**Kick-off: media console cabinet**

Our living-room range needs a breakfront media console: a low cabinet whose centre stands forward of its wings, with mirrored fretwork doors, in the range's opaque champagne grey. Buyers want a television on top, with players and cables out of sight. We plan 2,000 a year.

**Size.** 1,600 to 2,000 mm wide and at most 1,000 mm high. With the doors shut, nothing may stand more than 600 mm out from the wall, handles included. Two people deliver it assembled, so at most 80 kg. Leave 75 mm clear beneath for cleaning.

**Use**
- The top carries 50 kg without binding a door. Each shelf carries 20 kg and sags no more than 3 mm.
- At least one player 430 wide, 350 deep and 200 mm high must slide straight in and out. Shelves adjust by 50 mm up and down.
- Plugs up to 50 mm across must pass out at the back from every storage level.
- Doors open with one hand at 10 to 25 N and stay shut otherwise. Gaps round them are 4 mm at most.

**Homes**
- Rooms are heated, at 30 to 60% relative humidity.
- Floors can be 8 mm out of level across the cabinet. The owner corrects this with hand tools.
- A 30 kg child may hang on the edge of an open door, and the cabinet must not fall. Walls are masonry, or have studs at 400 mm centres. The owner must be able to pull the cabinet out for cleaning without tools.
- A broken mirror must hold together and be replaceable with hand tools, saving the door.

**Maker.** We are a general furniture factory with sawing, moulding, routing, turning, bending, veneering, upholstery and spraying. Outside suppliers cover glass, metalwork, castings, plastics, stone and fittings.

---

**What the cabinet must survive**

1. **Loads.** The brief's 50 and 20 kg become 500 N on the top and 200 N on each of three shelves. With 72 kg of cabinet, the feet carry 72 × 9.81 + 500 + 600 = 1,800 N. The child is 300 N at an open door's edge.
2. **Damp.** Between 30 and 60% humidity, timber goes from about 6 to 11% moisture. Ash moves about 0.26% across the grain for each point.

**Four doors on a stepped front**

3. **Four doors of one size, 421 × 662 mm.** Two close the centre and one closes each wing. One door across the centre would double the child's leverage. Sliding doors lose because the rear door's knob would strike the front door. Four 18 mm panels, an 851 mm centre bay and two 427 mm wing bays make 1,777 mm.
4. **Depth.** The centre panels are 436 mm deep and the wings 355. The centre shelf is then 398 mm deep, enough for the player.
5. **Boards of 18 mm plywood.** Solid timber 442 mm deep would grow 442 × 0.26% × 4 = 4.6 mm after leaving the shop at 7% moisture, and would strain its joints. Boards of 25 mm would add about 14 kg (0.0216 m³ at 650 kg/m³) and reach 86 kg.
6. **Rails glued under the top.** Plywood alone (7 GPa, 442 × 18 mm, 851 mm span) sags FL³/48EI = 4.3 mm under 500 N at midspan, more than the 3 mm door gap. With a 60 × 18 mm ash rail glued beneath, the front half alone has EI of about 4.0 × 10⁹ N·mm² and sags 1.6 mm. A 24 × 60 mm rail stiffens the rear.
7. **Shelves screwed to their pins.** They can't slide or tip. Five hole levels at 32 mm give 64 mm each way. The centre shelf sags 5WL³/384EI = 1.2 mm under 200 N.
8. **Ash mouldings hide the case's front plywood edges.** Rounded beads face the upright panels and the wings, and are mitred at the outer corners. A squarer lip above and below the centre doors stands 3 mm further out than the beads beside them.

**A mirror behind fretwork**

9. **Framed doors, not slabs.** A solid 421 mm slab would grow 421 × 0.26% × 4 = 4.4 mm and jam. Two 51 mm stiles grow 1.1 mm together.
10. **Fretwork from one 12 mm MDF sheet.** Solid bars would have weak short grain at the diagonals. Bars are 12 mm wide, with 3 mm inside radii for the cutter.
11. **One rebate holds everything.** Behind a 4 mm lip lie the fretwork's 9 mm tongue, 3 mm mirror and 6 mm foam pressed to 4 mm, which fill the 16 mm rebate. Foam only 4 mm thick would leave the glass loose wherever the backer bowed. A screwed 3 mm plywood backer closes it. The mirror has 1.5 mm round it, filled at the bottom by a felt strip.
12. **Concealed four-bar hinges.** They show no knuckles, and adjust three ways to set the gaps. They open 95 degrees. Their arms reach 39 mm in from each panel, leaving 851 − 78 = 773 mm clear in the centre.
13. **Magnetic catches, 20 N.** The magnet sits about 319 mm from the hinge and the knob 374, so opening takes 20 × 319/374 = 17 N. A wooden stop 1 mm behind each door's lower edge takes harder pushes.

**Standing level and staying upright**

14. **Base.** Six 48 mm ash legs are joined by 60 mm aprons, 86 mm above the floor. The rear legs stand 1,681 mm apart, so a seventh leg props the bottom's middle. It hangs on one bolt from a plywood pad and would suffer in transit, so the owner turns it in by hand.
15. **Feet.** Each leg has an M8 leveller with a 13 mm hexagon below the wood. It can come out 10 mm and still fill its 15 mm nut.
16. **Wall straps.** I estimate that, with both centre doors open, 280 N on one tips the empty cabinet, so weight alone won't do. Ignoring that weight, 300 N × 415 mm / 820 mm = 152 N across two releasable 530 N straps. They sit 800 mm apart, to meet studs at 400 mm centres. A 50 mm gap behind leaves room for cables and a hand.

**Making 2,000 a year**

- Top, bottom and upright panels: plywood, sawn or routed, then drilled. The step's inside corners take the cutter's 6 mm radius.
- Shelves and support pad: plywood, sawn and bored in a jig.
- Back and backers: routed and countersunk from sheet. The back must be square, since it squares the case.
- Fretwork: openings pocketed down to a thin skin, which keeps the vacuum hold until the last cut.
- Beads: ash moulded in long lengths, sawn and mitred, so one section runs round each corner.
- Centre lips, their returns and the boards' end strips: ash, sawn or moulded to size.
- Door frames: ash, sawn, eased, rebated and bored.
- Legs, aprons, rails, blocks and waist strips: ash, sawn and bored in jigs, with few handed pieces.
- Finish: sprayed opaque champagne grey before any glass or fitting goes in. The shade is still to be matched to the range.

**Bought in**

Filmed mirrors, silicone, foam, felt, hinges, zinc knobs, catches and strikes, levellers, T-nuts, hanger bolts, shelf pins, straps, strap labels, brackets, wall plugs for masonry, dowels, biscuits, lock washers and screws.

**Assembly**

1. Dowel and glue legs and aprons; add corner blocks and waist strips.
2. Join the panels with the upper rails; add bottom and top, then screw on the back while the glue is wet.
3. Glue on the mouldings. Put the case on the base with 19 screws from below, and spray.
4. Fit the pad, nuts, levellers, catches, stops, strap labels, shelves and hinge plates.
5. Glue up and spray the doors. Spread clear silicone thinly behind the fretwork's bars and let it cure. Add felt, mirror, foam, backer, strike, hinges and knob, then clip them on.
6. The owner turns in the seventh leg with the cabinet on its back, levels the feet, screws on the brackets and tightens the straps.

**Against the brief**

- Width 1,777 mm, height 868 (878 with the feet fully out): met.
- Reach from the wall: 470 over the knobs plus the 50 mm gap, 520 mm: met.
- Mass about 72 kg: met.
- Delivered assembled: missed by the seventh leg, which travels loose. The delivery pair must fit it, unless the buyer agrees to leave it to the owner.
- Clearance beneath, 86 mm: met.
- Top, 1.6 mm sag at first against a 3 mm gap: not yet shown to last. A television stands for years, and creep could bring 1.6 × 1.8 = 2.9 mm. A long load test is to follow; if a door binds, the front rail must be deeper.
- Shelves, 1.2 mm sag on the longest, 1.2 × 1.8 = 2.2 mm with creep, against 3 mm: met by calculation.
- Player: met on the centre shelf, with 229 mm under the catches at its highest setting. On the centre floor a player must be lifted over the 12 mm door stops, and the wing bays are too narrow.
- Shelf adjustment, 64 mm each way: met, but the owner must undo four screws.
- Plugs: 60 mm holes above and below every shelf: met.
- Opening force, 17 N: met. An open door isn't held and swings freely.
- Door gaps, 3 mm as set: met. In dry rooms the centre gap opens to about 3.5 mm; in damp ones it closes to about 1.
- Levelling, 10 mm: met.
- Child on a door: the straps hold by calculation. The upper hinge sees 300 × 400/460 = 260 N; hinges, screws, wall fixings and frame joints are to be tested. An unstrapped cabinet isn't safe: with every door open, the 4 kg wing doors take 2 × 4 × 9.81 × 200/415 = 38 N off the 280 N, so 242 N tips it. So a lasting label on the back under each strap, and the owner's instructions, say to strap the cabinet before use, and to keep its doors shut and children away whenever the straps are off. A label holds nothing up, so this stays open: we must ask the buyer whether the child counts while the straps are off. If so, more than 58 × 415/400 = 60 N (6 kg) of ballast has to go in at the back.
- Pulling it out without tools: met, as the straps release by hand.
- Broken mirror: the film should hold the pieces, and the glass should come out with hand tools; both are to be tested. The backer unscrews and brings the glass out with it, because the foam sticks to both and the silicone cures on the bars before the mirror goes in. A spare mirror comes with foam and backer already on it, so nobody has to part them. Glass bonded to the fretwork would have to be cut free, which slows the repair and leads a blade along cracked glass, where a hand can be cut. The foam presses the glass against the silicone, which stops rattle. But no bond supports the fretwork's free loops, so they must pass a pull test before release.

design.py (build123d, millimetres) builds the pieces and their assembly, and ends with product, the parts list, where each made piece names the folder of its shop programs. Its other words: bodies: what moves as one, the first standing still; joins: how the copies of a body hold; joints: a tree, each at 0 in the pose drawn; holds_by: the pair that keeps a setting, or hand, or load; flexible: thin and springy; stops: copies that meet at the end of a range; loops: pins that close a linkage; order: each copy with the way it comes from, and how far; show: about six seconds of the product at work; comes_out: pulls right out; in_place: wound, tied or threaded where it sits; carries: the load of its use; yearly: how many are made in a year; spec: the ratings, loads, sizes and flows of such a product. Part 1 of 2:

FILE: design.py
"""Breakfront media console with four mirrored fretwork doors."""
from collections import namedtuple
from itertools import count

from build123d import *


def row(number, pitch):
    return [pitch * (k - (number - 1) / 2) for k in range(number)]


# Doors
DOOR_W, DOOR_H, GAP = 421, 662, 3
FRAME, EASE = 51, 1.5  # width of stiles and rails, radius of eased edges
OPENING_W, OPENING_H = DOOR_W - 2 * FRAME, DOOR_H - 2 * FRAME
STILE_X, RAIL_Y = (DOOR_W - FRAME) / 2, (DOOR_H - FRAME) / 2
FRET_T, BORDER, BAR = 12, 20, 12
BAR_R, FRET_R = 3, 3  # the bars' edges, the inside corners
FRET_BARS = [  # centre lines, mirrored both ways
    [(150, 60), (65, 60), (65, 171), (-34, 270)],  # gable
    [(-18, 172), (0, 190), (36, 154), (36, 107), (-113, -31), (-150, -31)],  # loop and diamond
    [(150, 153), (96, 153), (96, 236), (150, 236)]]  # corner bracket
KNOB_D = 32
KNOB_H, KNOB_FOOT, KNOB_THREAD, KNOB_PITCH, KNOB_TAPPED = 24, 14, 4, 0.7, 14  # M4
KNOB_SCREW_L, WASHER_D, WASHER_T = 35, 14, 1
DOOR_T, REBATE, REBATE_DEPTH, FRET_TONGUE, FRET_PLAY = 20, 8, 16, 9, 0.5
MIRROR_T, MIRROR_LAP, STRIP_L, STRIP_W = 3, 6.5, 250, 6
MIRROR_W, MIRROR_H = OPENING_W + 2 * MIRROR_LAP, OPENING_H + 2 * MIRROR_LAP
FOAM_T, CUSHION_T = 6, REBATE_DEPTH - FRET_TONGUE - MIRROR_T  # the foam as bought, and as the backer presses it into the rebate
BACKER_T, BACKER_INSET, BACKER_PITCH, DOOR_DOWEL_Y = 3, 15, 240, (-10, 6)

# Fittings
CUP_D, CUP_DEPTH, CUP_EDGE, CUP_PITCH, CUP_OFFSET = 35, 13, 21.5, 48, 6  # 35 mm hinge cup, 48/6 pattern
SYSTEM, PLATE_SETBACK, PIN_D = 32, 37, 5  # the 32 mm cabinet system
HINGE_LEVELS, CUP_FLANGE, PLATE_T, PLATE_X, ARM_W, ARM_END = row(2, 460), 2, 3, -CUP_EDGE - GAP, 14, 68
INNER_LINK, OUTER_LINK = [(1, 13), (-6, -6), (-13, -2)], [(12, -9), (4, -10), (-7, -10)]  # x, z from the arm's pin to the cup's
LINK_T, LINK_W, LINK_EYE, LINK_PIN, LINK_PLAY = 3, 10, 4, 2.4, 0.2
OPEN_ANGLE, LINK_SWING = 95, 45  # the inner link swings one way as the door opens the other
STRIKE_X, STRIKE_T, CATCH_REACH, CATCH_FLANGE, CATCH_PITCH = 130, 2, 22, 3, 42
STOP_L, STOP_W, STOP_H, STOP_PLAY = 64, 24, 12, 1  # the play lets the magnet land first
PIN_DEPTH, PIN_LEVELS, LEDGE, LEDGE_T = 9, row(5, SYSTEM), 20, 2  # shelf pins with an angled ledge
STUD_D, STUD_PITCH, STUD_L, HANGER_L, HANGER_PILOT = 8, 1.25, 15, 45, 5.5  # M8
BARREL_D, BARREL_L, FLANGE_D, FLANGE_SEAT, FLANGE_T, FLANGE_PITCH = 10, 13, 30, 31, 2, 22  # M8 T-nuts
FOOT_D, FOOT_T, FOOT_HEX, FOOT_HEX_H, FOOT_STEM = 30, 2, 13, 7, 25  # a 13 mm spanner, 6 thick, slides in under the leg
STRAP_W, STRAP_T, STRAP_PITCH, WALL_GAP = 8, 1.5, 800, 50  # on wall studs at 400 centres, with a hand's room behind the case
BRACKET_W, BRACKET_H, BRACKET_T, BRACKET_EYE, PLUG_D = 25, 40, 2, 10, 6
LABEL_W, LABEL_H, LABEL_T, LABEL_DROP = 100, 50, 0.5, 55  # its middle lies so far below the bracket's
DOWEL_D, DOWEL_L, DOWEL_IN_FACE, GLUE_PLAY = 8, 30, 12, 0.1
BISCUIT_L, BISCUIT_T, BISCUIT_DEPTH, BISCUIT_CUTTER, BISCUIT_LEVELS = 47, 4, 8, 100, row(3, 256)  # no. 0 biscuits
Screw = namedtuple("Screw", "d length pilot")
FITTING, BACKING, SHORT, LONG = Screw(3.5, 16, 2.5), Screw(3, 25, 2.1), Screw(4, 30, 2.8), Screw(4, 50, 2.8)
STUB, ANCHOR = Screw(3, 12, 2.1), Screw(4, 25, 2.8)
SCREW_PLAY, COUNTERBORE, BITE = 0.25, 11, 14  # long screws bite so far into top and bottom

# Case; y = 0 is the seat of its back
BOARD, NOSE_R, LIP_L, LIP_R = 18, 8, 900, 3
WING_DEPTH, CENTRE_DEPTH, NOSE, LIP_T, DOOR_SETBACK = 355, 436, 12, 15, 8  # depths of panels and mouldings
CORNER_R, LIPPING = 6, 2  # routed inside corners, strips on the boards' ends
BACK_T, BACK_LAP, BACK_PLAY, BACK_PITCH, CABLE_D, CABLE_LEVELS = 6, 13, 0.5, 160, 60, (110, 480)
TOP_RAIL_W, INSIDE_SETBACK, SHELF_PLAY = 60, 32, 1  # rails and shelves clear the doors' fittings
Bay = namedtuple("Bay", "width depth pin_y dowel_y screw_y screw_x cable_x catch_x")
WING = Bay(DOOR_W + 2 * GAP, WING_DEPTH,
           pin_y=(-37, -288), dowel_y=(-48, -176, -332), screw_y=(-80, -300),
           screw_x=row(3, BACK_PITCH), cable_x=[0], catch_x=STRIKE_X)
CENTRE = Bay(2 * DOOR_W + 3 * GAP, CENTRE_DEPTH,
             pin_y=(-48, -368), dowel_y=(-48, -224, -412), screw_y=(-80, -340),
             screw_x=row(5, BACK_PITCH), cable_x=row(2, 420), catch_x=(DOOR_W + GAP) / 2 - STRIKE_X)
BAY_H, STEP = DOOR_H + 2 * GAP, CENTRE.depth - WING.depth
STEP_X = CENTRE.width / 2 + BOARD
HALF_W = STEP_X + WING.width + BOARD
PARTITION_X, WING_X, END_X = STEP_X - BOARD / 2, STEP_X + WING.width / 2, HALF_W - BOARD / 2
RETURN_T, NOSING_L = LIP_L / 2 - STEP_X, HALF_W - LIP_L / 2
DOOR_BACK = DOOR_SETBACK + DOOR_T - NOSE  # behind the panels' front edges

# Base
LEG, LEG_L, LEG_R, APRON_H = 48, 137, 2, 60
SUPPORT, SUPPORT_Y = 40, -165  # the support leg stands on the centre line
APRON_T, WAIST_W, CROSS_WAIST_W = 24, 28, 42
PAD, PAD_PITCH, BLOCK_H, BLOCK_L, BLOCK_SCREW, BLOCK_GRIP = 96, 64, 40, 100, 48, 12
FOOT_H = FOOT_T + FOOT_HEX_H
LEG_TOP = FOOT_H + LEG_L
APRON_Z, BOTTOM_Z = LEG_TOP - APRON_H / 2, LEG_TOP + BOARD
MID_Z = BOTTOM_Z + BOARD + BAY_H / 2
TOP_Z = MID_Z + BAY_H / 2
INNER_X, OUTER_X, REVEAL = STEP_X - LEG / 2, HALF_W - LEG / 2, (LEG - APRON_T) / 2
CENTRE_Y, WING_Y, REAR_Y = LEG / 2 - NOSE - CENTRE.depth, LEG / 2 - NOSE - WING.depth, -LEG / 2

# Places; a screw's +Z points out of the work
SIDES = (-1, 1)
LEFT, RIGHT, FRONT, REAR, BELOW, ABOVE = (-1, 0, 0), (1, 0, 0), (0, -1, 0), (0, 1, 0), (0, 0, -1), (0, 0, 1)
TO_FRONT, TO_REAR, TO_RIGHT, DOWNWARD, HALF_TURN = Rot(X=90), Rot(90, 180, 0), Rot(Y=90), Rot(Y=180), Rot(Z=180)
ON, UNDER = (Align.CENTER, Align.CENTER, Align.MIN), (Align.CENTER, Align.CENTER, Align.MAX)


def each(places, *things):
    return [place * thing for place in places for thing in things]


def within(place, spots):
    return each([place.inverse()], *spots)


def end_dowels(length, reach, spots):
    """Centres of the dowels that reach out of both ends of a member along X."""
    return [Pos(s * (length / 2 + reach - DOWEL_L / 2), y, z) * TO_RIGHT for s in SIDES for y, z in spots]


def apron_dowels(run, reach=DOWEL_L / 2):
    return end_dowels(run.length, reach, [(0, z) for z in row(2, SYSTEM)])


def apron_screws(run, waist=BOARD):
    return [Pos(x, 0, APRON_H / 2 + waist + BITE - LONG.length) * DOWNWARD for x in run.screw_x]


def top_rail_place(x, bay):
    return Pos(x, INSIDE_SETBACK + TOP_RAIL_W / 2 - bay.depth, TOP_Z - BOARD)


def top_rail_dowels(bay):
    return end_dowels(bay.width, DOWEL_IN_FACE, [(y, BOARD / 2) for y in row(2, SYSTEM)])


def top_rail_screws(bay):
    return [Pos(x, 0) * DOWNWARD for x in bay.screw_x]


def catch_spot(side, bay):
    return Pos(side * bay.catch_x, DOOR_BACK + BACKER_T + STRIKE_T + CATCH_REACH - INSIDE_SETBACK - TOP_RAIL_W / 2) * DOWNWARD


def pin_spots(facing, bay, levels):
    """On a panel's face, with +X out of it."""
    return [Pos(facing * BOARD / 2, y, z) * Rot(Z=90 - 90 * facing) for y in bay.pin_y for z in levels]


def shelf_pins(bay):
    return [Pos(X=-s * (bay.width + BOARD) / 2) * spot for s in SIDES for spot in pin_spots(s, bay, [0])]


def link_pins(*points):
    return [Pos(x, 0, z) * TO_FRONT for x, z in points]


def biscuit_spots(bay):
    return [Pos(0, -bay.depth, z) * TO_RIGHT for z in BISCUIT_LEVELS]


# Rails on edge, each along its own X, the aprons with their inner faces toward +Y
Run = namedtuple("Run", "length screw_x places")
CENTRE_APRON = Run(2 * INNER_X - LEG, row(3, 288), [Pos(0, CENTRE_Y, APRON_Z)])
WING_APRON = Run(OUTER_X - INNER_X - LEG + REVEAL, row(2, 256), [Pos(s * (INNER_X + OUTER_X - REVEAL) / 2, WING_Y, APRON_Z) for s in SIDES])
CROSS_RAIL = Run(REAR_Y - CENTRE_Y - LEG + REVEAL, row(2, 192),
                 [Pos(s * INNER_X, (REAR_Y + CENTRE_Y + REVEAL) / 2, APRON_Z) * Rot(Z=90 * s) for s in SIDES])
END_APRON = Run(REAR_Y - WING_Y - LEG, row(2, 128), [Pos(s * OUTER_X, (REAR_Y + WING_Y) / 2, APRON_Z) * Rot(Z=90 * s) for s in SIDES])
REAR_APRON = Run(2 * OUTER_X - LEG, row(4, 480), [Pos(0, REAR_Y, APRON_Z) * HALF_TURN])
REAR_RAIL = Run(2 * END_X - BOARD, REAR_APRON.screw_x, [Pos(0, -APRON_T / 2, TOP_Z - APRON_H / 2)])

# Legs, each with its aprons toward its own +X and +Y
LEGS = [Pos(x, y, FOOT_H) * Rot(Z=turn) for x, y, turn in (
    (-INNER_X, CENTRE_Y, 0), (INNER_X, CENTRE_Y, 90), (-OUTER_X, WING_Y, 0), (OUTER_X, WING_Y, 90), (-OUTER_X, REAR_Y, 270), (OUTER_X, REAR_Y, 180))]
SUPPORT_LEG, SUPPORT_PAD = Pos(0, SUPPORT_Y, FOOT_H), Pos(0, SUPPORT_Y, LEG_TOP)
FEET, FOOT_NUT, PAD_NUT = [*LEGS, SUPPORT_LEG], Pos(Z=FLANGE_T), Pos(Z=BOARD - FLANGE_T) * DOWNWARD
NUT_SCREWS = [Rot(Z=45) * Pos(x, 0, -FLANGE_T) * DOWNWARD for x in row(2, FLANGE_PITCH)]
BLOCKS = each(LEGS, Pos(APRON_T / 2, APRON_T / 2, APRON_Z - FOOT_H) * Rot(Z=-45))
BLOCK_SCREWS = [Rot(Z=45 * s) * Pos(s * BLOCK_SCREW, BLOCK_GRIP) * TO_REAR for s in SIDES]
PAD_SCREWS = each(GridLocations(PAD_PITCH, PAD_PITCH, 2, 2), DOWNWARD)
BASE_SCREWS = [spot for run in (CENTRE_APRON, WING_APRON, CROSS_RAIL, END_APRON, REAR_APRON) for spot in each(run.places, *apron_screws(run))]

# Bays and upright panels from left to right; each panel faces the door that hangs on it
BOTTOM, TOP, BACK = Pos(Z=BOTTOM_Z), Pos(Z=TOP_Z), Pos(Z=BOTTOM_Z) * TO_REAR
BAYS = [(-WING_X, WING), (0, CENTRE), (WING_X, WING)]
Panel = namedtuple("Panel", "place facing bay")
PANELS = [Panel(Pos(x, 0, MID_Z), 1 if x < 0 else -1, bay) for x, bay in ((-END_X, WING), (-PARTITION_X, CENTRE), (PARTITION_X, CENTRE), (END_X, WING))]
PANEL_DOWELS = [each([p.place * TO_RIGHT], *end_dowels(BAY_H, DOWEL_IN_FACE, [(y, 0) for y in p.bay.dowel_y])) for p in PANELS]
PANEL_SCREWS = [p.place * Pos(0, y, BOTTOM_Z - MID_Z) * DOWNWARD for p in PANELS for y in p.bay.screw_y]
RAIL_DOWELS = [each([top_rail_place(x, bay)], *top_rail_dowels(bay)) for x, bay in BAYS]
REAR_RAIL_DOWELS = each(REAR_RAIL.places, *apron_dowels(REAR_RAIL, DOWEL_IN_FACE))
REAR_RAIL_SCREWS = each(REAR_RAIL.places, *apron_screws(REAR_RAIL, waist=0))
TOP_SCREWS = [top_rail_place(x, bay) * spot for x, bay in BAYS for spot in top_rail_screws(bay)]
BACK_ROWS = [Pos(x + along, BACK_T, z) for x, bay in BAYS for along in bay.screw_x for z in (BOTTOM_Z + BOARD - BACK_LAP / 2, TOP_Z - APRON_H / 2)]
BACK_COLUMNS = [Pos(s * x, BACK_T, MID_Z + z) for s in SIDES for x in (PARTITION_X, HALF_W - BOARD + BACK_LAP / 2) for z in row(3, BACK_PITCH)]
BACK_SCREWS = each(BACK_ROWS + BACK_COLUMNS, TO_REAR)
SHELF_SCREW = Pos(LEDGE - 6, 0, -BOARD / 2 - LEDGE_T) * DOWNWARD
CATCH_SCREWS = [Pos(x, 0, CATCH_FLANGE) for x in row(2, CATCH_PITCH)]
SHUTTING_SIDES = [(*BAYS[k], side) for k, side in ((0, 1), (1, -1), (1, 1), (2, -1))]  # where each door has its catch and its stop
STOPS = [Pos(x + side * bay.catch_x, DOOR_BACK + STOP_PLAY + STOP_W / 2 - bay.depth, BOTTOM_Z + BOARD) for x, bay, side in SHUTTING_SIDES]
STOP_SCREWS = [Pos(x, 0, STOP_H) for x in row(2, SYSTEM)]
CASE_BRACKETS = [Pos(x, BACK_T, TOP_Z - APRON_H / 2) * TO_REAR for x in row(2, STRAP_PITCH)]
WALL_BRACKETS = each(CASE_BRACKETS, Pos(Z=WALL_GAP) * DOWNWARD)
BRACKET_SCREWS = [Pos(0, y, BRACKET_T) for y in row(2, BRACKET_H / 2)]
STRAP_SCREWS = each(CASE_BRACKETS, *BRACKET_SCREWS)

# A door's origin is the middle of its rear face, with +X toward the knob and +Z into the case
DOORS = [p.place * Pos(p.facing * (BOARD / 2 + GAP + DOOR_W / 2), DOOR_BACK - p.bay.depth) * TO_REAR * Rot(Z=90 + 90 * p.facing) for p in PANELS]
HINGE_STILE, KNOB_STILE = Pos(X=-STILE_X), Pos(X=STILE_X) * HALF_TURN
DOOR_RAILS = [Pos(Y=-RAIL_Y), Pos(Y=RAIL_Y) * HALF_TURN]
DOOR_DOWELS = end_dowels(OPENING_W, DOWEL_L / 2, [(y, -DOOR_T / 2) for y in DOOR_DOWEL_Y])
HINGES = [Pos(CUP_EDGE - DOOR_W / 2, y) for y in HINGE_LEVELS]
CUP_SCREWS = [Pos(CUP_OFFSET, y, CUP_FLANGE) for y in row(2, CUP_PITCH)]
PLATE_SCREWS = [Pos(PLATE_X + PLATE_T, y, PLATE_SETBACK) * TO_RIGHT for y in row(2, SYSTEM)]
STILE_SCREWS = [Pos(0, y, BACKER_T) for y in row(2, BACKER_PITCH)]
RAIL_SCREWS = [Pos(s * STRIKE_X, 0, BACKER_T) for s in SIDES]
BACKER_SCREWS = each([HINGE_STILE, KNOB_STILE], *STILE_SCREWS) + each(DOOR_RAILS, *RAIL_SCREWS)


# Holes and slots for the fasteners
def holes(places, d, depth):
    with Locations(*places):
        Hole(d / 2, depth)


def dowel_holes(places):
    holes(places, DOWEL_D, DOWEL_L / 2 + 1)


def pilot_holes(places, screw):
    holes(places, screw.pilot, screw.length + 1)


def screw_holes(places, screw):
    with Locations(*each(places, Pos(Z=SCREW_PLAY))):
        CounterSinkHole(screw.d / 2 + SCREW_PLAY, screw.d + SCREW_PLAY, screw.length, 90)


def sunk_screw_holes(places, screw):
    """The countersink lies in the point of a drilled counterbore."""
    screw_holes(places, screw)
    with Locations(*each(places, Pos(Z=0.9))):
        CounterSinkHole(screw.d / 2, COUNTERBORE / 2, screw.length, 118)


def biscuit_slots(places):
    with Locations(*each(places, Pos(Y=BISCUIT_DEPTH - BISCUIT_CUTTER / 2))):
        Cylinder(BISCUIT_CUTTER / 2, BISCUIT_T, mode=Mode.SUBTRACT)


# Case
def stepped_board():
    with BuildPart() as board:
        with BuildSketch() as plan:
            with Locations((0, BACK_T)):
                Rectangle(2 * (HALF_W - LIPPING), WING.depth + BACK_T, align=(Align.CENTER, Align.MAX))
                Rectangle(2 * STEP_X, CENTRE.depth + BACK_T, align=(Align.CENTER, Align.MAX))
            fillet(plan.vertices().group_by(Axis.Y)[1].sort_by(Axis.X)[1:3], CORNER_R)
        extrude(amount=BOARD)
    return board.part


def make_top():
    with BuildPart() as top:
        add(stepped_board())
        dowel_holes(within(TOP, sum(PANEL_DOWELS, [])))
        pilot_holes(within(TOP, TOP_SCREWS), SHORT)
        pilot_holes(within(TOP, REAR_RAIL_SCREWS), LONG)
    return top.part


def make_bottom():
    with BuildPart() as bottom:
        add(stepped_board())
        with Locations((0, 0, BOARD)):  # rebate for the back
            Box(2 * HALF_W, BACK_T, BACK_LAP, align=(Align.CENTER, Align.MIN, Align.MAX), mode=Mode.SUBTRACT)
        dowel_holes(within(BOTTOM, sum(PANEL_DOWELS, [])))
        screw_holes(within(BOTTOM, PANEL_SCREWS), LONG)
        pilot_holes(within(BOTTOM, BASE_SCREWS), LONG)
        pilot_holes(within(BOTTOM, each([SUPPORT_PAD], *PAD_SCREWS)), SHORT)
        pilot_holes(within(BOTTOM, BACK_SCREWS + each(STOPS, *STOP_SCREWS)), BACKING)
    return bottom.part


def upright_panel(k):
    """The k-th panel from the left, bored for the bay to its right and for its door."""
    place, facing, bay = PANELS[k]
    with BuildPart() as panel:
        Box(BOARD, bay.depth, BAY_H, align=(Align.CENTER, Align.MAX, Align.CENTER))
        dowel_holes(within(place, PANEL_DOWELS[k] + RAIL_DOWELS[k]))
        holes(each(pin_spots(facing, bay, PIN_LEVELS), TO_RIGHT), PIN_D, PIN_DEPTH + 1)
        pilot_holes(within(place, each(each([DOORS[k]], *HINGES), *PLATE_SCREWS)), FITTING)
        pilot_holes(within(place, PANEL_SCREWS), LONG)
        pilot_holes(within(place, BACK_SCREWS), BACKING)
        biscuit_slots(biscuit_spots(bay))
    return panel.part


def make_left_end():
    with BuildPart() as end:
        add(upright_panel(0))
        with Locations((-BOARD / 2, 0)):  # the lip of the back's rebate
            Box(BOARD - BACK_LAP, BACK_T, BAY_H, align=(Align.MIN, Align.MIN, Align.CENTER))
        dowel_holes(within(PANELS[0].place, REAR_RAIL_DOWELS))
    return end.part


def make_right_end():
    return mirror(make_left_end(), Plane.YZ)


def make_left_partition():
    with BuildPart() as partition:
        add(upright_panel(1))
        dowel_holes(within(PANELS[1].place, RAIL_DOWELS[0]))
        holes(each(pin_spots(-1, WING, PIN_LEVELS), TO_RIGHT), PIN_D, PIN_DEPTH + 1)
        with BuildSketch(Plane.YZ), Locations((-APRON_T, BAY_H / 2 - APRON_H)):  # relieved notch for the rear rail
            Rectangle(APRON_T, APRON_H, align=Align.MIN)
            Circle(CORNER_R, align=(Align.MIN, Align.CENTER))
        extrude(amount=BOARD, both=True, mode=Mode.SUBTRACT)
    return partition.part


def make_right_partition():
    return mirror(make_left_partition(), Plane.YZ)


def bead(length, mitres=(), biscuits=()):
    """Round-nosed moulding along X, on its glue face; mitred ends leave +Y the long side."""
    with BuildPart() as moulding:
        Box(length, BOARD, NOSE, align=ON)
        fillet(moulding.edges().filter_by(Axis.X).group_by(Axis.Z)[-1], NOSE_R)
        for side in mitres:
            split(bisect_by=Plane((side * length / 2, BOARD / 2), z_dir=(-side, 1, 0)))
        for x in biscuits:
            with BuildSketch(), Locations((x, 0)):
                SlotCenterToCenter(BISCUIT_L, BISCUIT_T)
            extrude(amount=BISCUIT_DEPTH, mode=Mode.SUBTRACT)
    return moulding.part


def make_end_upright():
    return bead(BAY_H + 2 * BOARD, SIDES, BISCUIT_LEVELS)


def make_centre_upright():
    return bead(BAY_H, biscuits=BISCUIT_LEVELS)


def make_left_hand_nosing():
    return bead(NOSING_L, mitres=[-1])


def make_right_hand_nosing():
    return bead(NOSING_L, mitres=[1])


def make_centre_lip():
    with BuildPart() as lip:
        Box(LIP_L, BOARD, LIP_T, align=ON)
        fillet(lip.edges().group_by(Axis.Z)[-1], LIP_R)
    return lip.part


def make_lip_return():  # carries the lip's eased edges along the step
    with BuildPart() as strip:
        Box(STEP, BOARD, RETURN_T, align=ON)
        fillet(strip.edges().filter_by(Axis.X).group_by(Axis.Z)[-1], LIP_R)
        with BuildSketch(Plane.XZ) as plan:  # its rear end fills the step's round corner
            Rectangle(STEP, RETURN_T, align=(Align.CENTER, Align.MIN))
            fillet(plan.vertices().group_by(Axis.X)[-1].sort_by(Axis.Y)[0], CORNER_R)
        extrude(amount=BOARD, both=True, mode=Mode.INTERSECT)
    return strip.part

def make_end_lipping():
    with BuildPart() as strip:
        Box(WING.depth + BACK_T, BOARD, LIPPING, align=ON)
    return strip.part


def top_rail(bay):  # bored for a catch on either side of its middle
    with BuildPart() as rail:
        Box(bay.width, TOP_RAIL_W, BOARD, align=ON)
        dowel_holes(top_rail_dowels(bay))
        screw_holes(top_rail_screws(bay), SHORT)
        pilot_holes(each([catch_spot(s, bay) for s in SIDES], *CATCH_SCREWS), FITTING)
    return rail.part


def make_wing_rail():
    return top_rail(WING)


def make_centre_rail():
    return top_rail(CENTRE)

def make_rear_rail():
    with BuildPart() as rail:
        Box(REAR_RAIL.length, APRON_T, APRON_H)
        dowel_holes(apron_dowels(REAR_RAIL, DOWEL_IN_FACE))
        sunk_screw_holes(apron_screws(REAR_RAIL, waist=0), LONG)
        pilot_holes(within(REAR_RAIL.places[0], BACK_SCREWS), BACKING)
        pilot_holes(within(REAR_RAIL.places[0], STRAP_SCREWS), ANCHOR)
    return rail.part


def make_back():  # one sheet, screwed dry into its rebates and to every panel, squares the case
    with BuildPart() as back:
        with BuildSketch():
            with Locations((0, BOARD - BACK_LAP)):
                Rectangle(2 * (HALF_W - BOARD + BACK_LAP - BACK_PLAY), BAY_H + BACK_LAP - BACK_PLAY, align=(Align.CENTER, Align.MIN))
            with Locations([(x + along, y) for x, bay in BAYS for along in bay.cable_x for y in CABLE_LEVELS]):
                Circle(CABLE_D / 2, mode=Mode.SUBTRACT)
        extrude(amount=BACK_T)
        screw_holes(within(BACK, BACK_SCREWS), BACKING)
        holes(within(BACK, STRAP_SCREWS), ANCHOR.d + 2 * SCREW_PLAY, ANCHOR.length)
    return back.part


def shelf(bay):  # its origin lies on the back, level with its pins
    with BuildPart() as board:
        with Locations((0, (INSIDE_SETBACK - bay.depth) / 2)):
            Box(bay.width - 2 * (LEDGE_T + SHELF_PLAY), bay.depth - INSIDE_SETBACK - 2 * GAP, BOARD)
        pilot_holes(each(shelf_pins(bay), SHELF_SCREW), FITTING)
    return board.part


def make_wing_shelf():
    return shelf(WING)


def make_centre_shelf():
    return shelf(CENTRE)


def make_door_stop():  # backs the door's lower corner, so that a push can't twist the mirror
    with BuildPart() as stop:
        Box(STOP_L, STOP_W, STOP_H, align=ON)
        screw_holes(STOP_SCREWS, BACKING)
    return stop.part


# Base
def post(side):
    with BuildPart() as leg:
        Box(side, side, LEG_L, align=ON)
        fillet(leg.edges(), LEG_R)
        Hole(BARREL_D / 2, FOOT_STEM + 3)  # for the leveller and its nut, whose flange is let in
        Hole(FLANGE_SEAT / 2, FLANGE_T)
        pilot_holes(each([FOOT_NUT], *NUT_SCREWS), BACKING)
    return leg.part


def make_leg():
    with BuildPart() as leg:
        add(post(LEG))
        dowel_holes([Rot(Z=turn) * Pos(LEG / 2, 0, APRON_Z - FOOT_H + z) * TO_RIGHT for turn in (0, 90) for z in row(2, SYSTEM)])
    return leg.part


def make_support_leg():
    with BuildPart() as leg:
        add(post(SUPPORT))
        holes([Pos(Z=LEG_L)], HANGER_PILOT, HANGER_L + 3)
    return leg.part


def make_support_pad():  # its nut goes in from above, so that the leg draws the flange tight
    with BuildPart() as pad:
        Box(PAD, PAD, BOARD, align=ON)
        Hole(BARREL_D / 2)
        holes([Pos(Z=BOARD)], FLANGE_SEAT, FLANGE_T)
        pilot_holes(each([PAD_NUT], *NUT_SCREWS), STUB)
        screw_holes(PAD_SCREWS, SHORT)
    return pad.part


def apron(run, dowels=()):
    """Bored for a corner block at either end, so that it serves both sides."""
    block_x = run.length / 2 + REVEAL - BLOCK_SCREW
    with BuildPart() as rail:
        Box(run.length, APRON_T, APRON_H)
        dowel_holes([*apron_dowels(run), *dowels])
        sunk_screw_holes(apron_screws(run), LONG)
        pilot_holes([Pos(s * block_x, APRON_T / 2 + BLOCK_GRIP) * TO_REAR for s in SIDES], SHORT)
    return rail.part


def make_centre_apron():
    return apron(CENTRE_APRON)


def make_wing_apron():
    return apron(WING_APRON)


def make_end_apron():
    return apron(END_APRON)


def make_rear_apron():
    return apron(REAR_APRON, within(REAR_APRON.places[0], each(CROSS_RAIL.places, *apron_dowels(CROSS_RAIL))))


def make_left_cross_rail():
    return apron(CROSS_RAIL, within(CROSS_RAIL.places[0], each(WING_APRON.places, *apron_dowels(WING_APRON))))


def make_right_cross_rail():
    return mirror(make_left_cross_rail(), Plane.YZ)


def waist_strip(run, start, end, width=WAIST_W):
    """Lies on an apron, and passes its ends by start and end."""
    with BuildPart() as strip:
        with Locations(((end - start) / 2, 0)):
            Box(start + run.length + end, width, BOARD, align=ON)
        holes([Pos(X=x) for x in run.screw_x], LONG.d + 2 * SCREW_PLAY, BOARD)
    return strip.part


def make_centre_waist():
    return waist_strip(CENTRE_APRON, (LEG + CROSS_WAIST_W) / 2, (LEG + CROSS_WAIST_W) / 2)


def make_wing_waist():
    return waist_strip(WING_APRON, (APRON_T - CROSS_WAIST_W) / 2, (LEG + WAIST_W) / 2)


def make_cross_waist():
    return waist_strip(CROSS_RAIL, (LEG - WAIST_W) / 2, (APRON_T - WAIST_W) / 2, CROSS_WAIST_W)


def make_end_waist():
    return waist_strip(END_APRON, (LEG - WAIST_W) / 2, (LEG - WAIST_W) / 2)


def make_rear_waist():
    return waist_strip(REAR_APRON, (LEG + WAIST_W) / 2, (LEG + WAIST_W) / 2)


def make_corner_block():  # its origin is where the aprons' inner faces would meet
    toe, heel = BLOCK_L / 2, BLOCK_L / 2 - APRON_T
    with BuildPart() as block:
        with BuildSketch():
            Polygon((-heel, heel), (heel, heel), (toe, toe), (-toe, toe), align=None)
        extrude(amount=BLOCK_H / 2, both=True)
        sunk_screw_holes(BLOCK_SCREWS, SHORT)
    return block.part


# Doors
def stile():
    with BuildPart() as wood:
        Box(FRAME, DOOR_H, DOOR_T, align=UNDER)
        fillet(wood.edges().group_by(Axis.Z)[0], EASE)
        with BuildSketch(), Locations((STILE_X, 0)):
            RectangleRounded(OPENING_W + 2 * REBATE, OPENING_H + 2 * REBATE, CORNER_R)
        extrude(amount=-REBATE_DEPTH, mode=Mode.SUBTRACT)
        dowel_holes(within(HINGE_STILE, each(DOOR_RAILS, *DOOR_DOWELS)))
        pilot_holes(STILE_SCREWS, FITTING)
    return wood.part


def make_hinge_stile():
    with BuildPart() as wood:
        add(stile())
        holes(within(HINGE_STILE, HINGES), CUP_D, CUP_DEPTH)
        pilot_holes(within(HINGE_STILE, each(HINGES, *CUP_SCREWS)), FITTING)
    return wood.part


def make_knob_stile():
    with BuildPart() as wood:
        add(stile())
        Hole(KNOB_THREAD / 2 + SCREW_PLAY)
    return wood.part


def make_door_rail():
    with BuildPart() as wood:
        Box(OPENING_W, FRAME, DOOR_T, align=UNDER)
        fillet(wood.edges().group_by(Axis.Z)[0], EASE)
        with Locations((0, FRAME / 2)):
            Box(OPENING_W, 2 * REBATE, REBATE_DEPTH, align=UNDER, mode=Mode.SUBTRACT)
        dowel_holes(DOOR_DOWELS)
        pilot_holes(RAIL_SCREWS, FITTING)
    return wood.part


def make_fretwork():
    with BuildPart() as fret:
        with BuildSketch():  # tongue behind the frame's lip
            RectangleRounded(OPENING_W + 2 * (REBATE - FRET_PLAY), OPENING_H + 2 * (REBATE - FRET_PLAY), CORNER_R)
        extrude(amount=FRET_TONGUE)
        Box(OPENING_W - 2 * FRET_PLAY, OPENING_H - 2 * FRET_PLAY, FRET_T, align=ON)
        fillet(fret.edges().group_by(Axis.Z)[-1], EASE)
        with BuildSketch():  # the openings between the bars
            Rectangle(OPENING_W - 2 * BORDER, OPENING_H - 2 * BORDER)
            for points in [[(i * x, j * y) for x, y in bar] for bar in FRET_BARS for i in SIDES for j in SIDES]:
                with BuildLine():
                    Polyline(points)
                    offset(amount=BAR / 2, kind=Kind.INTERSECTION)
                make_face(mode=Mode.SUBTRACT)
            offset(amount=-FRET_R, kind=Kind.INTERSECTION)
            offset(amount=FRET_R)  # rounds the inside corners
        extrude(amount=FRET_T, mode=Mode.SUBTRACT)
        fillet(fret.edges(Select.LAST).group_by(Axis.Z)[-1], BAR_R)
    return fret.part


def make_backer():
    with BuildPart() as backer:
        with BuildSketch():
            Rectangle(DOOR_W - 2 * BACKER_INSET, DOOR_H - 2 * BACKER_INSET)
            with Locations(HINGES):
                RectangleRounded(CUP_D + 2, 2 * CUP_D, CORNER_R, mode=Mode.SUBTRACT)
        extrude(amount=BACKER_T)
        screw_holes(BACKER_SCREWS, FITTING)
        holes([KNOB_STILE], KNOB_THREAD + 2 * SCREW_PLAY, BACKER_T)
    return backer.part


# Bought parts
def make_knob():
    rim, foot = KNOB_D / 2 - EASE, KNOB_FOOT / 2
    with BuildPart() as knob:
        with BuildSketch(Plane.XZ):
            with BuildLine():
                Polyline((0, KNOB_H), (0, 0), (foot, 0), (foot, 1.5))
                FilletPolyline((foot, 1.5), (4, 4), (4, 17), (rim, 18.5), radius=4)  # neck
                ThreePointArc((rim, 18.5), (KNOB_D / 2, 20), (rim, 21.5))
                RadiusArc((rim, 21.5), (9.5, 22.5), -30)  # domed face
                Polyline((9.5, 22.5), (9, 23.1), (6, 23.2), (5.5, 23.8), (0, KNOB_H))  # ring and button
            make_face()
        revolve()
        Hole(KNOB_THREAD / 2, KNOB_TAPPED)
    return knob.part


def make_mirror():
    with BuildPart() as glass:
        with BuildSketch():
            RectangleRounded(MIRROR_W, MIRROR_H, CORNER_R)
        extrude(amount=MIRROR_T)
    return glass.part


def make_mirror_cushion():
    with BuildPart() as cushion:
        with BuildSketch():
            RectangleRounded(MIRROR_W, MIRROR_H, CORNER_R)
        extrude(amount=CUSHION_T)
    return cushion.part


def make_setting_strip():  # the mirror stands on it, and its other three edges are free
    with BuildPart() as strip:
        Box(STRIP_L, REBATE - MIRROR_LAP, STRIP_W, align=(Align.CENTER, Align.MIN, Align.MIN))
    return strip.part


def hinge_pins(*points):
    with Locations(link_pins(*points)):
        Cylinder((LINK_PIN - 0.05) / 2, ARM_W)


def make_hinge_cup():
    well = CUP_DEPTH - 0.8
    with BuildPart() as cup:
        Cylinder(CUP_D / 2 - 0.1, CUP_DEPTH - 0.2, align=UNDER)
        with BuildSketch(), Locations((CUP_OFFSET, 0)):
            SlotOverall(CUP_PITCH + 16, 20, rotation=90)
        extrude(amount=CUP_FLANGE)
        Box(32, LINK_W + LINK_PLAY, 2 * well, mode=Mode.SUBTRACT)  # guides the links
        with Locations((5, 0)):  # takes the arm's nose
            Box(20, ARM_W + 1, 2 * well, mode=Mode.SUBTRACT)
        hinge_pins(INNER_LINK[-1], OUTER_LINK[-1])
        screw_holes(CUP_SCREWS, FITTING)
    return cup.part


def hinge_link(points, thickness):
    with BuildPart() as link:
        with BuildSketch(Plane.XZ):
            for start, end in zip(points, points[1:]):
                SlotCenterPoint((Vector(*start) + Vector(*end)) / 2, end, thickness)
            with Locations(points[0], points[-1]):
                Circle(LINK_EYE / 2)
                Circle(LINK_PIN / 2, mode=Mode.SUBTRACT)
        extrude(amount=LINK_W / 2, both=True)
    return link.part


def make_inner_link():  # cranked round the open door's heel
    return hinge_link(INNER_LINK, LINK_T)


def make_outer_link():  # the inner link's eye lands on it when the door is open
    return hinge_link(OUTER_LINK, LINK_EYE)


def make_hinge_plate():
    with BuildPart() as plate:
        with BuildSketch(Plane.YZ.offset(PLATE_X)), Locations((0, PLATE_SETBACK)):
            SlotOverall(SYSTEM + 18, 18)
        extrude(amount=PLATE_T)
        with BuildSketch(Plane.XY.offset(ARM_END)):  # the T-shaped rib that the arm clips on
            with Locations((PLATE_X, 0)):
                Rectangle(16, 7, align=(Align.MIN, Align.CENTER))
            with Locations((PLATE_X + 16, 0)):
                Rectangle(4, ARM_W - 3)
        extrude(amount=-42)
        screw_holes(PLATE_SCREWS, FITTING)
    return plate.part


def make_hinge_arm():
    with BuildPart() as arm:
        with BuildSketch(Plane.XZ) as side:
            Polygon((9.5, -11.5), (14.5, -11.5), (14.5, 14), (-4, 32), (-4, ARM_END), (-14, ARM_END), (-14, 22), (-2, 10), (9.5, 3), align=None)
            fillet(side.vertices(), 2)
        extrude(amount=ARM_W / 2, both=True)
        Box(CUP_D, LINK_W + LINK_PLAY, 2 * (INNER_LINK[0][1] + LINK_T), mode=Mode.SUBTRACT)  # leaves two cheeks
        hinge_pins(INNER_LINK[0], OUTER_LINK[0])
        add(make_hinge_plate(), mode=Mode.SUBTRACT)  # the clip's latch and the adjusting screws are left off
    return arm.part


def make_magnetic_catch():
    with BuildPart() as catch:
        with Locations((0, 17 - CATCH_REACH)):
            Box(CATCH_PITCH + 12, 30, CATCH_FLANGE, align=ON)
            Box(30, 30, 14, align=ON)
        with Locations([(0, 1 - CATCH_REACH, z) for z in (5, 11)]):  # pole plates
            Box(26, 2, 1.5)
        with BuildSketch(), GridLocations(CATCH_PITCH, 0, 2, 1):  # the slots set the door flush
            SlotOverall(8, FITTING.d + 2 * SCREW_PLAY, rotation=90)
        extrude(amount=CATCH_FLANGE, mode=Mode.SUBTRACT)
        chamfer(catch.edges(Select.LAST).group_by(Axis.Z)[-1], FITTING.d / 2 - SCREW_PLAY)
    return catch.part


def make_strike():
    with BuildPart() as strike:
        with BuildSketch():
            RectangleRounded(32, 18, 2)
        extrude(amount=STRIKE_T)
        screw_holes([Pos(Z=STRIKE_T)], FITTING)
    return strike.part


def make_tip_bracket():  # one on the rear rail and one on a wall stud for each strap
    with BuildPart() as bracket:
        Box(BRACKET_W, BRACKET_H, BRACKET_T, align=ON)
        with Locations((0, (BRACKET_H - BRACKET_T) / 2)):
            Box(BRACKET_W, BRACKET_T, BRACKET_EYE + 5, align=ON)
            with Locations((0, 0, BRACKET_EYE)):
                Box(STRAP_W + 2, BRACKET_T, 2 * STRAP_T, align=UNDER, mode=Mode.SUBTRACT)
        screw_holes(BRACKET_SCREWS, ANCHOR)
    return bracket.part


def make_tip_strap():  # a loop through both brackets, with its ratchet head and tail on top
    span, height = WALL_GAP - 2 * BRACKET_EYE, 2 * BRACKET_T
    with BuildPart() as strap:
        with BuildSketch(Plane.YZ):
            RectangleRounded(height + 2 * STRAP_T, span + 2 * STRAP_T, 1 + STRAP_T)
            RectangleRounded(height, span, 1, mode=Mode.SUBTRACT)
        extrude(amount=STRAP_W / 2, both=True)
        with Locations(Pos(Y=height / 2 + STRAP_T) * TO_REAR):  # pawl and teeth are left off
            Box(STRAP_W + 3, 7, 6, align=ON)
            Box(STRAP_W + 0.5, 4, 6, align=ON, mode=Mode.SUBTRACT)
            Box(STRAP_W, STRAP_T, 22, align=ON)
    return strap.part


def make_strap_label():  # says to strap the cabinet before use, and to keep doors shut and children away while it is loose
    with BuildPart() as label:
        Box(LABEL_W, LABEL_H, LABEL_T, align=ON)
    return label.part


def make_wall_plug():  # for masonry; a stud takes the screw without it
    with BuildPart() as plug:
        Cylinder(PLUG_D / 2, LONG.length, align=UNDER)
        Hole(LONG.pilot / 2)
    return plug.part


def make_shelf_pin():  # screwed to the shelf, which then can't slide, lift or tip
    with BuildPart() as pin:
        with BuildSketch(Plane.XZ), Locations((0, -BOARD / 2 - LEDGE_T)):
            Rectangle(LEDGE, LEDGE_T, align=Align.MIN)
            Rectangle(LEDGE_T, 16, align=Align.MIN)
        extrude(amount=6, both=True)
        with Locations(TO_RIGHT):
            Cylinder(PIN_D / 2, PIN_DEPTH, align=UNDER)
        screw_holes([SHELF_SCREW], FITTING)
    return pin.part


def make_tee_nut():
    with BuildPart() as nut:
        Cylinder(FLANGE_D / 2, FLANGE_T, align=UNDER)
        Cylinder(BARREL_D / 2 - 0.1, BARREL_L, align=ON)
        Hole(STUD_D / 2)
        screw_holes(NUT_SCREWS, BACKING)
    return nut.part


def make_leveller():
    with BuildPart() as leveller:
        Cylinder(STUD_D / 2, FOOT_STEM, align=ON)
        with BuildSketch():
            RegularPolygon(FOOT_HEX / 2, 6, major_radius=False)
        extrude(amount=-FOOT_HEX_H)
        with Locations((0, 0, -FOOT_HEX_H)):
            Cylinder(FOOT_D / 2, FOOT_T, align=UNDER)
    return leveller.part


def make_hanger_bolt():
    with BuildPart() as bolt:
        Cylinder(STUD_D / 2, STUD_L, align=ON)
        Cylinder(STUD_D / 2, HANGER_L, align=UNDER)
    return bolt.part


def make_dowel():
    with BuildPart() as dowel:
        Cylinder((DOWEL_D - GLUE_PLAY) / 2, DOWEL_L)
        chamfer(dowel.edges().filter_by(GeomType.CIRCLE), 1)
    return dowel.part


def make_biscuit():
    with BuildPart() as biscuit:
        with BuildSketch():
            with BuildLine():
                for side in SIDES:
                    SagittaArc((-BISCUIT_L / 2, 0), (BISCUIT_L / 2, 0), side * (BISCUIT_DEPTH - 0.5))
            make_face()
        extrude(amount=(BISCUIT_T - GLUE_PLAY) / 2, both=True)
    return biscuit.part

def make_wood_screw(size):
    d, length, _ = size
    with BuildPart() as screw:
        with BuildSketch(Plane.XZ):
            Polygon((0, 0), (0, -length), (d / 2, 1.2 * d - length), (d / 2, -d / 2), (d, 0), align=None)
        revolve()
    return screw.part


def make_knob_screw():
    with BuildPart() as screw:
        Cylinder(KNOB_THREAD, 3.1, align=ON)
        fillet(screw.edges().sort_by(Axis.Z)[-1], 1.6)
        Cylinder(KNOB_THREAD / 2, KNOB_SCREW_L, align=UNDER)
    return screw.part


def make_knob_washer():  # spreads the screw's load on the backer and locks it
    with BuildPart() as washer:
        Cylinder(WASHER_D / 2, WASHER_T, align=ON)  # pressed flat and without its teeth
        Hole(KNOB_THREAD / 2 + 0.05)
    return washer.part


# Dowelled members: the way they come from, the copies before and after them, and their dowels
PANEL_NAMES = ["Left end-1", "Left partition-1", "Right partition-1", "Right end-1"]
RAIL_NAMES = ["Wing rail-1", "Centre rail-1", "Wing rail-2"]

APRONS = {name: (way, ends, each([run.places[k]], *apron_dowels(run))) for name, run, k, way, *ends in (
    ("Centre apron-1", CENTRE_APRON, 0, RIGHT, "Leg-1", "Leg-2"),
    ("Left cross rail-1", CROSS_RAIL, 0, REAR, "Leg-1", "Rear apron-1"),
    ("Right cross rail-1", CROSS_RAIL, 1, REAR, "Leg-2", "Rear apron-1"),
    ("Wing apron-1", WING_APRON, 0, LEFT, "Left cross rail-1", "Leg-3"),
    ("Wing apron-2", WING_APRON, 1, RIGHT, "Right cross rail-1", "Leg-4"),
    ("End apron-1", END_APRON, 0, REAR, "Leg-3", "Leg-5"),
    ("End apron-2", END_APRON, 1, REAR, "Leg-4", "Leg-6"),
    ("Rear apron-1", REAR_APRON, 0, RIGHT, "Leg-5", "Leg-6"))}
DOWELLED = {
    **APRONS,
    **{name: (RIGHT, PANEL_NAMES[k:k + 2], RAIL_DOWELS[k]) for k, name in enumerate(RAIL_NAMES)},
    "Rear rail-1": (RIGHT, ["Left end-1", "Right end-1"], REAR_RAIL_DOWELS),
    **{name: (ABOVE, ["Bottom-1", "Top-1"], dowels) for name, dowels in zip(PANEL_NAMES, PANEL_DOWELS)},
    **{f"Door rail-{k + 1}": (RIGHT if k < 4 else LEFT, [f"Hinge stile-{k // 2 + 1}", f"Knob stile-{k // 2 + 1}"], each([place], *DOOR_DOWELS))
       for k, place in enumerate(each(DOORS, *DOOR_RAILS))}}

if __name__ == "__main__":
    turned = [Pos(Z=MID_Z), Pos(Z=MID_Z) * DOWNWARD]  # the front's mouldings repeat after half a turn
    edge_z = (BAY_H + BOARD) / 2
    edges = [Pos(Z=MID_Z + edge_z), Pos(Z=MID_Z - edge_z)]
    on_apron = Pos(Z=APRON_H / 2)
    glazing = each(DOORS, Pos(Z=FRET_TONGUE - REBATE_DEPTH))
    sills = [pane * Rot(Z=90 + 90 * p.facing) * Pos(Y=-OPENING_H / 2 - REBATE) for pane, p in zip(glazing, PANELS)]
    hinges = each(DOORS, *HINGES)
    catches = [top_rail_place(x, bay) * catch_spot(side, bay) for x, bay, side in SHUTTING_SIDES]
    strikes = [door * Pos(STRIKE_X, -p.facing * RAIL_Y, BACKER_T) for door, p in zip(DOORS, PANELS)]
    door_screws = [spot * Pos(Z=STRIKE_T) if any(spot.position == strike.position for strike in strikes) else spot
                   for spot in each(DOORS, *BACKER_SCREWS, *each(HINGES, *CUP_SCREWS))]
    pins = [Pos(x, 0, MID_Z) * spot for x, bay in BAYS for spot in shelf_pins(bay)]
    wall_screws = each(WALL_BRACKETS, *BRACKET_SCREWS)
    dowels = [place for way, _, places in DOWELLED.values() for place in sorted(places, key=lambda p: p.position.dot(Vector(way)))]
    fitting_screw, backing_screw, short_screw, long_screw = map(make_wood_screw, (FITTING, BACKING, SHORT, LONG))

    assembly = Compound(children=[
        TOP * make_top(),  # Top-1
        BOTTOM * make_bottom(),  # Bottom-1
        PANELS[0].place * make_left_end(),  # Left end-1
        PANELS[1].place * make_left_partition(),  # Left partition-1
        PANELS[2].place * make_right_partition(),  # Right partition-1
        PANELS[3].place * make_right_end(),  # Right end-1
        *each(turned, Pos(-END_X, -WING.depth) * Rot(90, 0, 90) * make_end_upright()),  # End upright
        *each(turned, Pos(-PARTITION_X, -CENTRE.depth) * Rot(90, 0, 90) * make_centre_upright()),  # Centre upright
        *each(turned, Pos(NOSING_L / 2 - HALF_W, -WING.depth, edge_z) * TO_FRONT * make_left_hand_nosing()),  # Left hand nosing
        *each(turned, Pos(HALF_W - NOSING_L / 2, -WING.depth, edge_z) * TO_FRONT * make_right_hand_nosing()),  # Right hand nosing
        *each(edges, Pos(Y=-CENTRE.depth) * TO_FRONT * make_centre_lip()),  # Centre lip
        *each(edges, *[Pos(s * STEP_X, -WING.depth - STEP / 2) * Rot(0, 90 * s, 90) * make_lip_return() for s in SIDES]),  # Lip return
        *each(edges, *[Pos(s * HALF_W, (BACK_T - WING.depth) / 2) * Rot(0, -90 * s, 90) * make_end_lipping() for s in SIDES]),  # End lipping
        *each([top_rail_place(s * WING_X, WING) for s in SIDES], make_wing_rail()),  # Wing rail
        top_rail_place(0, CENTRE) * make_centre_rail(),  # Centre rail-1
        REAR_RAIL.places[0] * make_rear_rail(),  # Rear rail-1
        BACK * make_back(),  # Back-1
        *each([Pos(s * WING_X, 0, MID_Z) for s in SIDES], make_wing_shelf()),  # Wing shelf
        Pos(Z=MID_Z) * make_centre_shelf(),  # Centre shelf-1
        *each(STOPS, make_door_stop()),  # Door stop
        *each(LEGS, make_leg()),  # Leg
        SUPPORT_LEG * make_support_leg(),  # Support leg-1
        SUPPORT_PAD * make_support_pad(),  # Support pad-1
        *each(CENTRE_APRON.places, make_centre_apron()),  # Centre apron
        *each(WING_APRON.places, make_wing_apron()),  # Wing apron
        *each(END_APRON.places, make_end_apron()),  # End apron
        *each(REAR_APRON.places, make_rear_apron()),  # Rear apron
        CROSS_RAIL.places[0] * make_left_cross_rail(),  # Left cross rail-1
        CROSS_RAIL.places[1] * make_right_cross_rail(),  # Right cross rail-1
        *each(CENTRE_APRON.places, on_apron * make_centre_waist()),  # Centre waist
        *each([WING_APRON.places[0] * HALF_TURN, WING_APRON.places[1]], on_apron * make_wing_waist()),  # Wing waist
        *each([CROSS_RAIL.places[0] * HALF_TURN, CROSS_RAIL.places[1]], on_apron * make_cross_waist()),  # Cross waist
        *each(END_APRON.places, on_apron * make_end_waist()),  # End waist
        *each(REAR_APRON.places, on_apron * make_rear_waist()),  # Rear waist
        *each(BLOCKS, make_corner_block()),  # Corner block
        *each(DOORS, HINGE_STILE * make_hinge_stile()),  # Hinge stile
        *each(DOORS, KNOB_STILE * make_knob_stile()),  # Knob stile
        *each(each(DOORS, *DOOR_RAILS), make_door_rail()),  # Door rail
        *each(glazing, DOWNWARD * make_fretwork()),  # Fretwork
        *each(DOORS, make_backer()),  # Backer
        *each(DOORS, Pos(STILE_X, 0, -DOOR_T) * DOWNWARD * make_knob()),  # Knob
        *each(glazing, make_mirror()),  # Mirror
        *each(sills, make_setting_strip()),  # Setting strip
        *each(glazing, Pos(Z=MIRROR_T) * make_mirror_cushion()),  # Mirror cushion
        *each(hinges, make_hinge_cup()),  # Hinge cup
        *each(hinges, make_inner_link()),  # Inner link
        *each(hinges, make_outer_link()),  # Outer link
        *each(hinges, make_hinge_arm()),  # Hinge arm
        *each(hinges, make_hinge_plate()),  # Hinge plate
        *each(catches, make_magnetic_catch()),  # Magnetic catch
        *each(strikes, make_strike()),  # Strike
        *each(CASE_BRACKETS + WALL_BRACKETS, make_tip_bracket()),  # Tip bracket
        *each(CASE_BRACKETS, Pos(0, (BRACKET_H - BRACKET_T) / 2, WALL_GAP / 2) * make_tip_strap()),  # Tip strap
        *each(CASE_BRACKETS, Pos(Y=-LABEL_DROP) * make_strap_label()),  # Strap label
        *each(wall_screws, Pos(Z=-BRACKET_T) * make_wall_plug()),  # Wall plug
        *each(pins, make_shelf_pin()),  # Shelf pin
        *each([*each(FEET, FOOT_NUT), SUPPORT_PAD * PAD_NUT], make_tee_nut()),  # Tee nut
        *each(FEET, make_leveller()),  # Leveller
        SUPPORT_PAD * make_hanger_bolt(),  # Hanger bolt-1
        *each(dowels, make_dowel()),  # Dowel
        *each([p.place * spot for p in PANELS for spot in biscuit_spots(p.bay)], make_biscuit()),  # Biscuit
        *each(DOORS, Pos(STILE_X, 0, BACKER_T) * make_knob_washer()),  # Knob washer
        *each(DOORS, Pos(STILE_X, 0, BACKER_T + WASHER_T) * make_knob_screw()),  # Knob screw
        *each(door_screws, fitting_screw),  # Door screw
        *each(each(hinges, *PLATE_SCREWS), fitting_screw),  # Plate screw
        *each(each(catches, *CATCH_SCREWS), fitting_screw),  # Catch screw
        *each(each(pins, SHELF_SCREW), fitting_screw),  # Shelf screw
        *each(BACK_SCREWS, backing_screw),  # Back screw
        *each(each(STOPS, *STOP_SCREWS), backing_screw),  # Stop screw
        *each(each(each(FEET, FOOT_NUT), *NUT_SCREWS), backing_screw),  # Foot screw
        *each(each([SUPPORT_PAD * PAD_NUT], *NUT_SCREWS), make_wood_screw(STUB)),  # Flange screw
        *each(STRAP_SCREWS, make_wood_screw(ANCHOR)),  # Strap screw
        *each(wall_screws, long_screw),  # Wall screw
        *each(TOP_SCREWS, short_screw),  # Top screw
        *each(each([SUPPORT_PAD], *PAD_SCREWS), short_screw),  # Pad screw
        *each(each(BLOCKS, *BLOCK_SCREWS), short_screw),  # Block screw
        *each(PANEL_SCREWS + REAR_RAIL_SCREWS, long_screw),  # Case screw
        *each(BASE_SCREWS, long_screw),  # Base screw
    ])

ASH = ["End upright", "Centre upright", "Left hand nosing", "Right hand nosing", "Centre lip", "Lip return", "End lipping",
       "Wing rail", "Centre rail", "Rear rail", "Hinge stile", "Knob stile", "Door rail", "Leg", "Support leg", "Corner block",
       "Centre apron", "Wing apron", "End apron", "Rear apron", "Left cross rail", "Right cross rail",
       "Centre waist", "Wing waist", "Cross waist", "End waist", "Rear waist", "Door stop"]
PLYWOOD = ["Top", "Bottom", "Left end", "Right end", "Left partition", "Right partition",
           "Back", "Wing shelf", "Centre shelf", "Support pad", "Backer"]
HINGE = {"bought": f"concealed four-bar clip-on cabinet hinge, {CUP_D} mm cup, inset, unsprung, three-way adjustable, opens {OPEN_ANGLE} degrees",
         "material": "steel DC01", "finish": "nickel"}
HINGE_GRAMS = {"Hinge cup": 25, "Inner link": 5, "Outer link": 4, "Hinge arm": 30}
LINKS = {"Inner link": INNER_LINK, "Outer link": OUTER_LINK}
FULL_OPEN = OPEN_ANGLE + LINK_SWING  # a door's turn against its inner links
UPRIGHTS = ["End upright-1", "Centre upright-1", "Centre upright-2", "End upright-2"]
SHELVES = ["Wing shelf-1", "Centre shelf-1", "Wing shelf-2"]
WAISTS = ["Centre waist-1", "Cross waist-1", "Cross waist-2", "Wing waist-1", "Wing waist-2", "End waist-1", "End waist-2", "Rear waist-1"]
DOOR_NAMES = ["left wing door", "left centre door", "right centre door", "right wing door"]
numbers = count(1)
DOWEL_NAMES = {name: [[f"Dowel-{next(numbers)}" for _ in places[::2]] for _ in ends] for name, (_, ends, places) in DOWELLED.items()}


def made(names, material):
    return {name: {"folder": name.lower().replace(" ", "_"), "material": material, "finish": "#a89880 paint"} for name in names}


def thread(male, start, end, d=STUD_D, pitch=STUD_PITCH):
    return {"male": male, "d": d, "pitch": pitch, "from": [0, 0, start], "to": [0, 0, end]}


def pivot(k, point):
    """A pin of the k-th door's hinges."""
    return {"at": (DOORS[k] * HINGES[0] * link_pins(point)[0]).position, "axis": [0, 0, -PANELS[k].facing]}


def copies(name, number, batch=0):
    return [f"{name}-{batch * number + k + 1}" for k in range(number)]
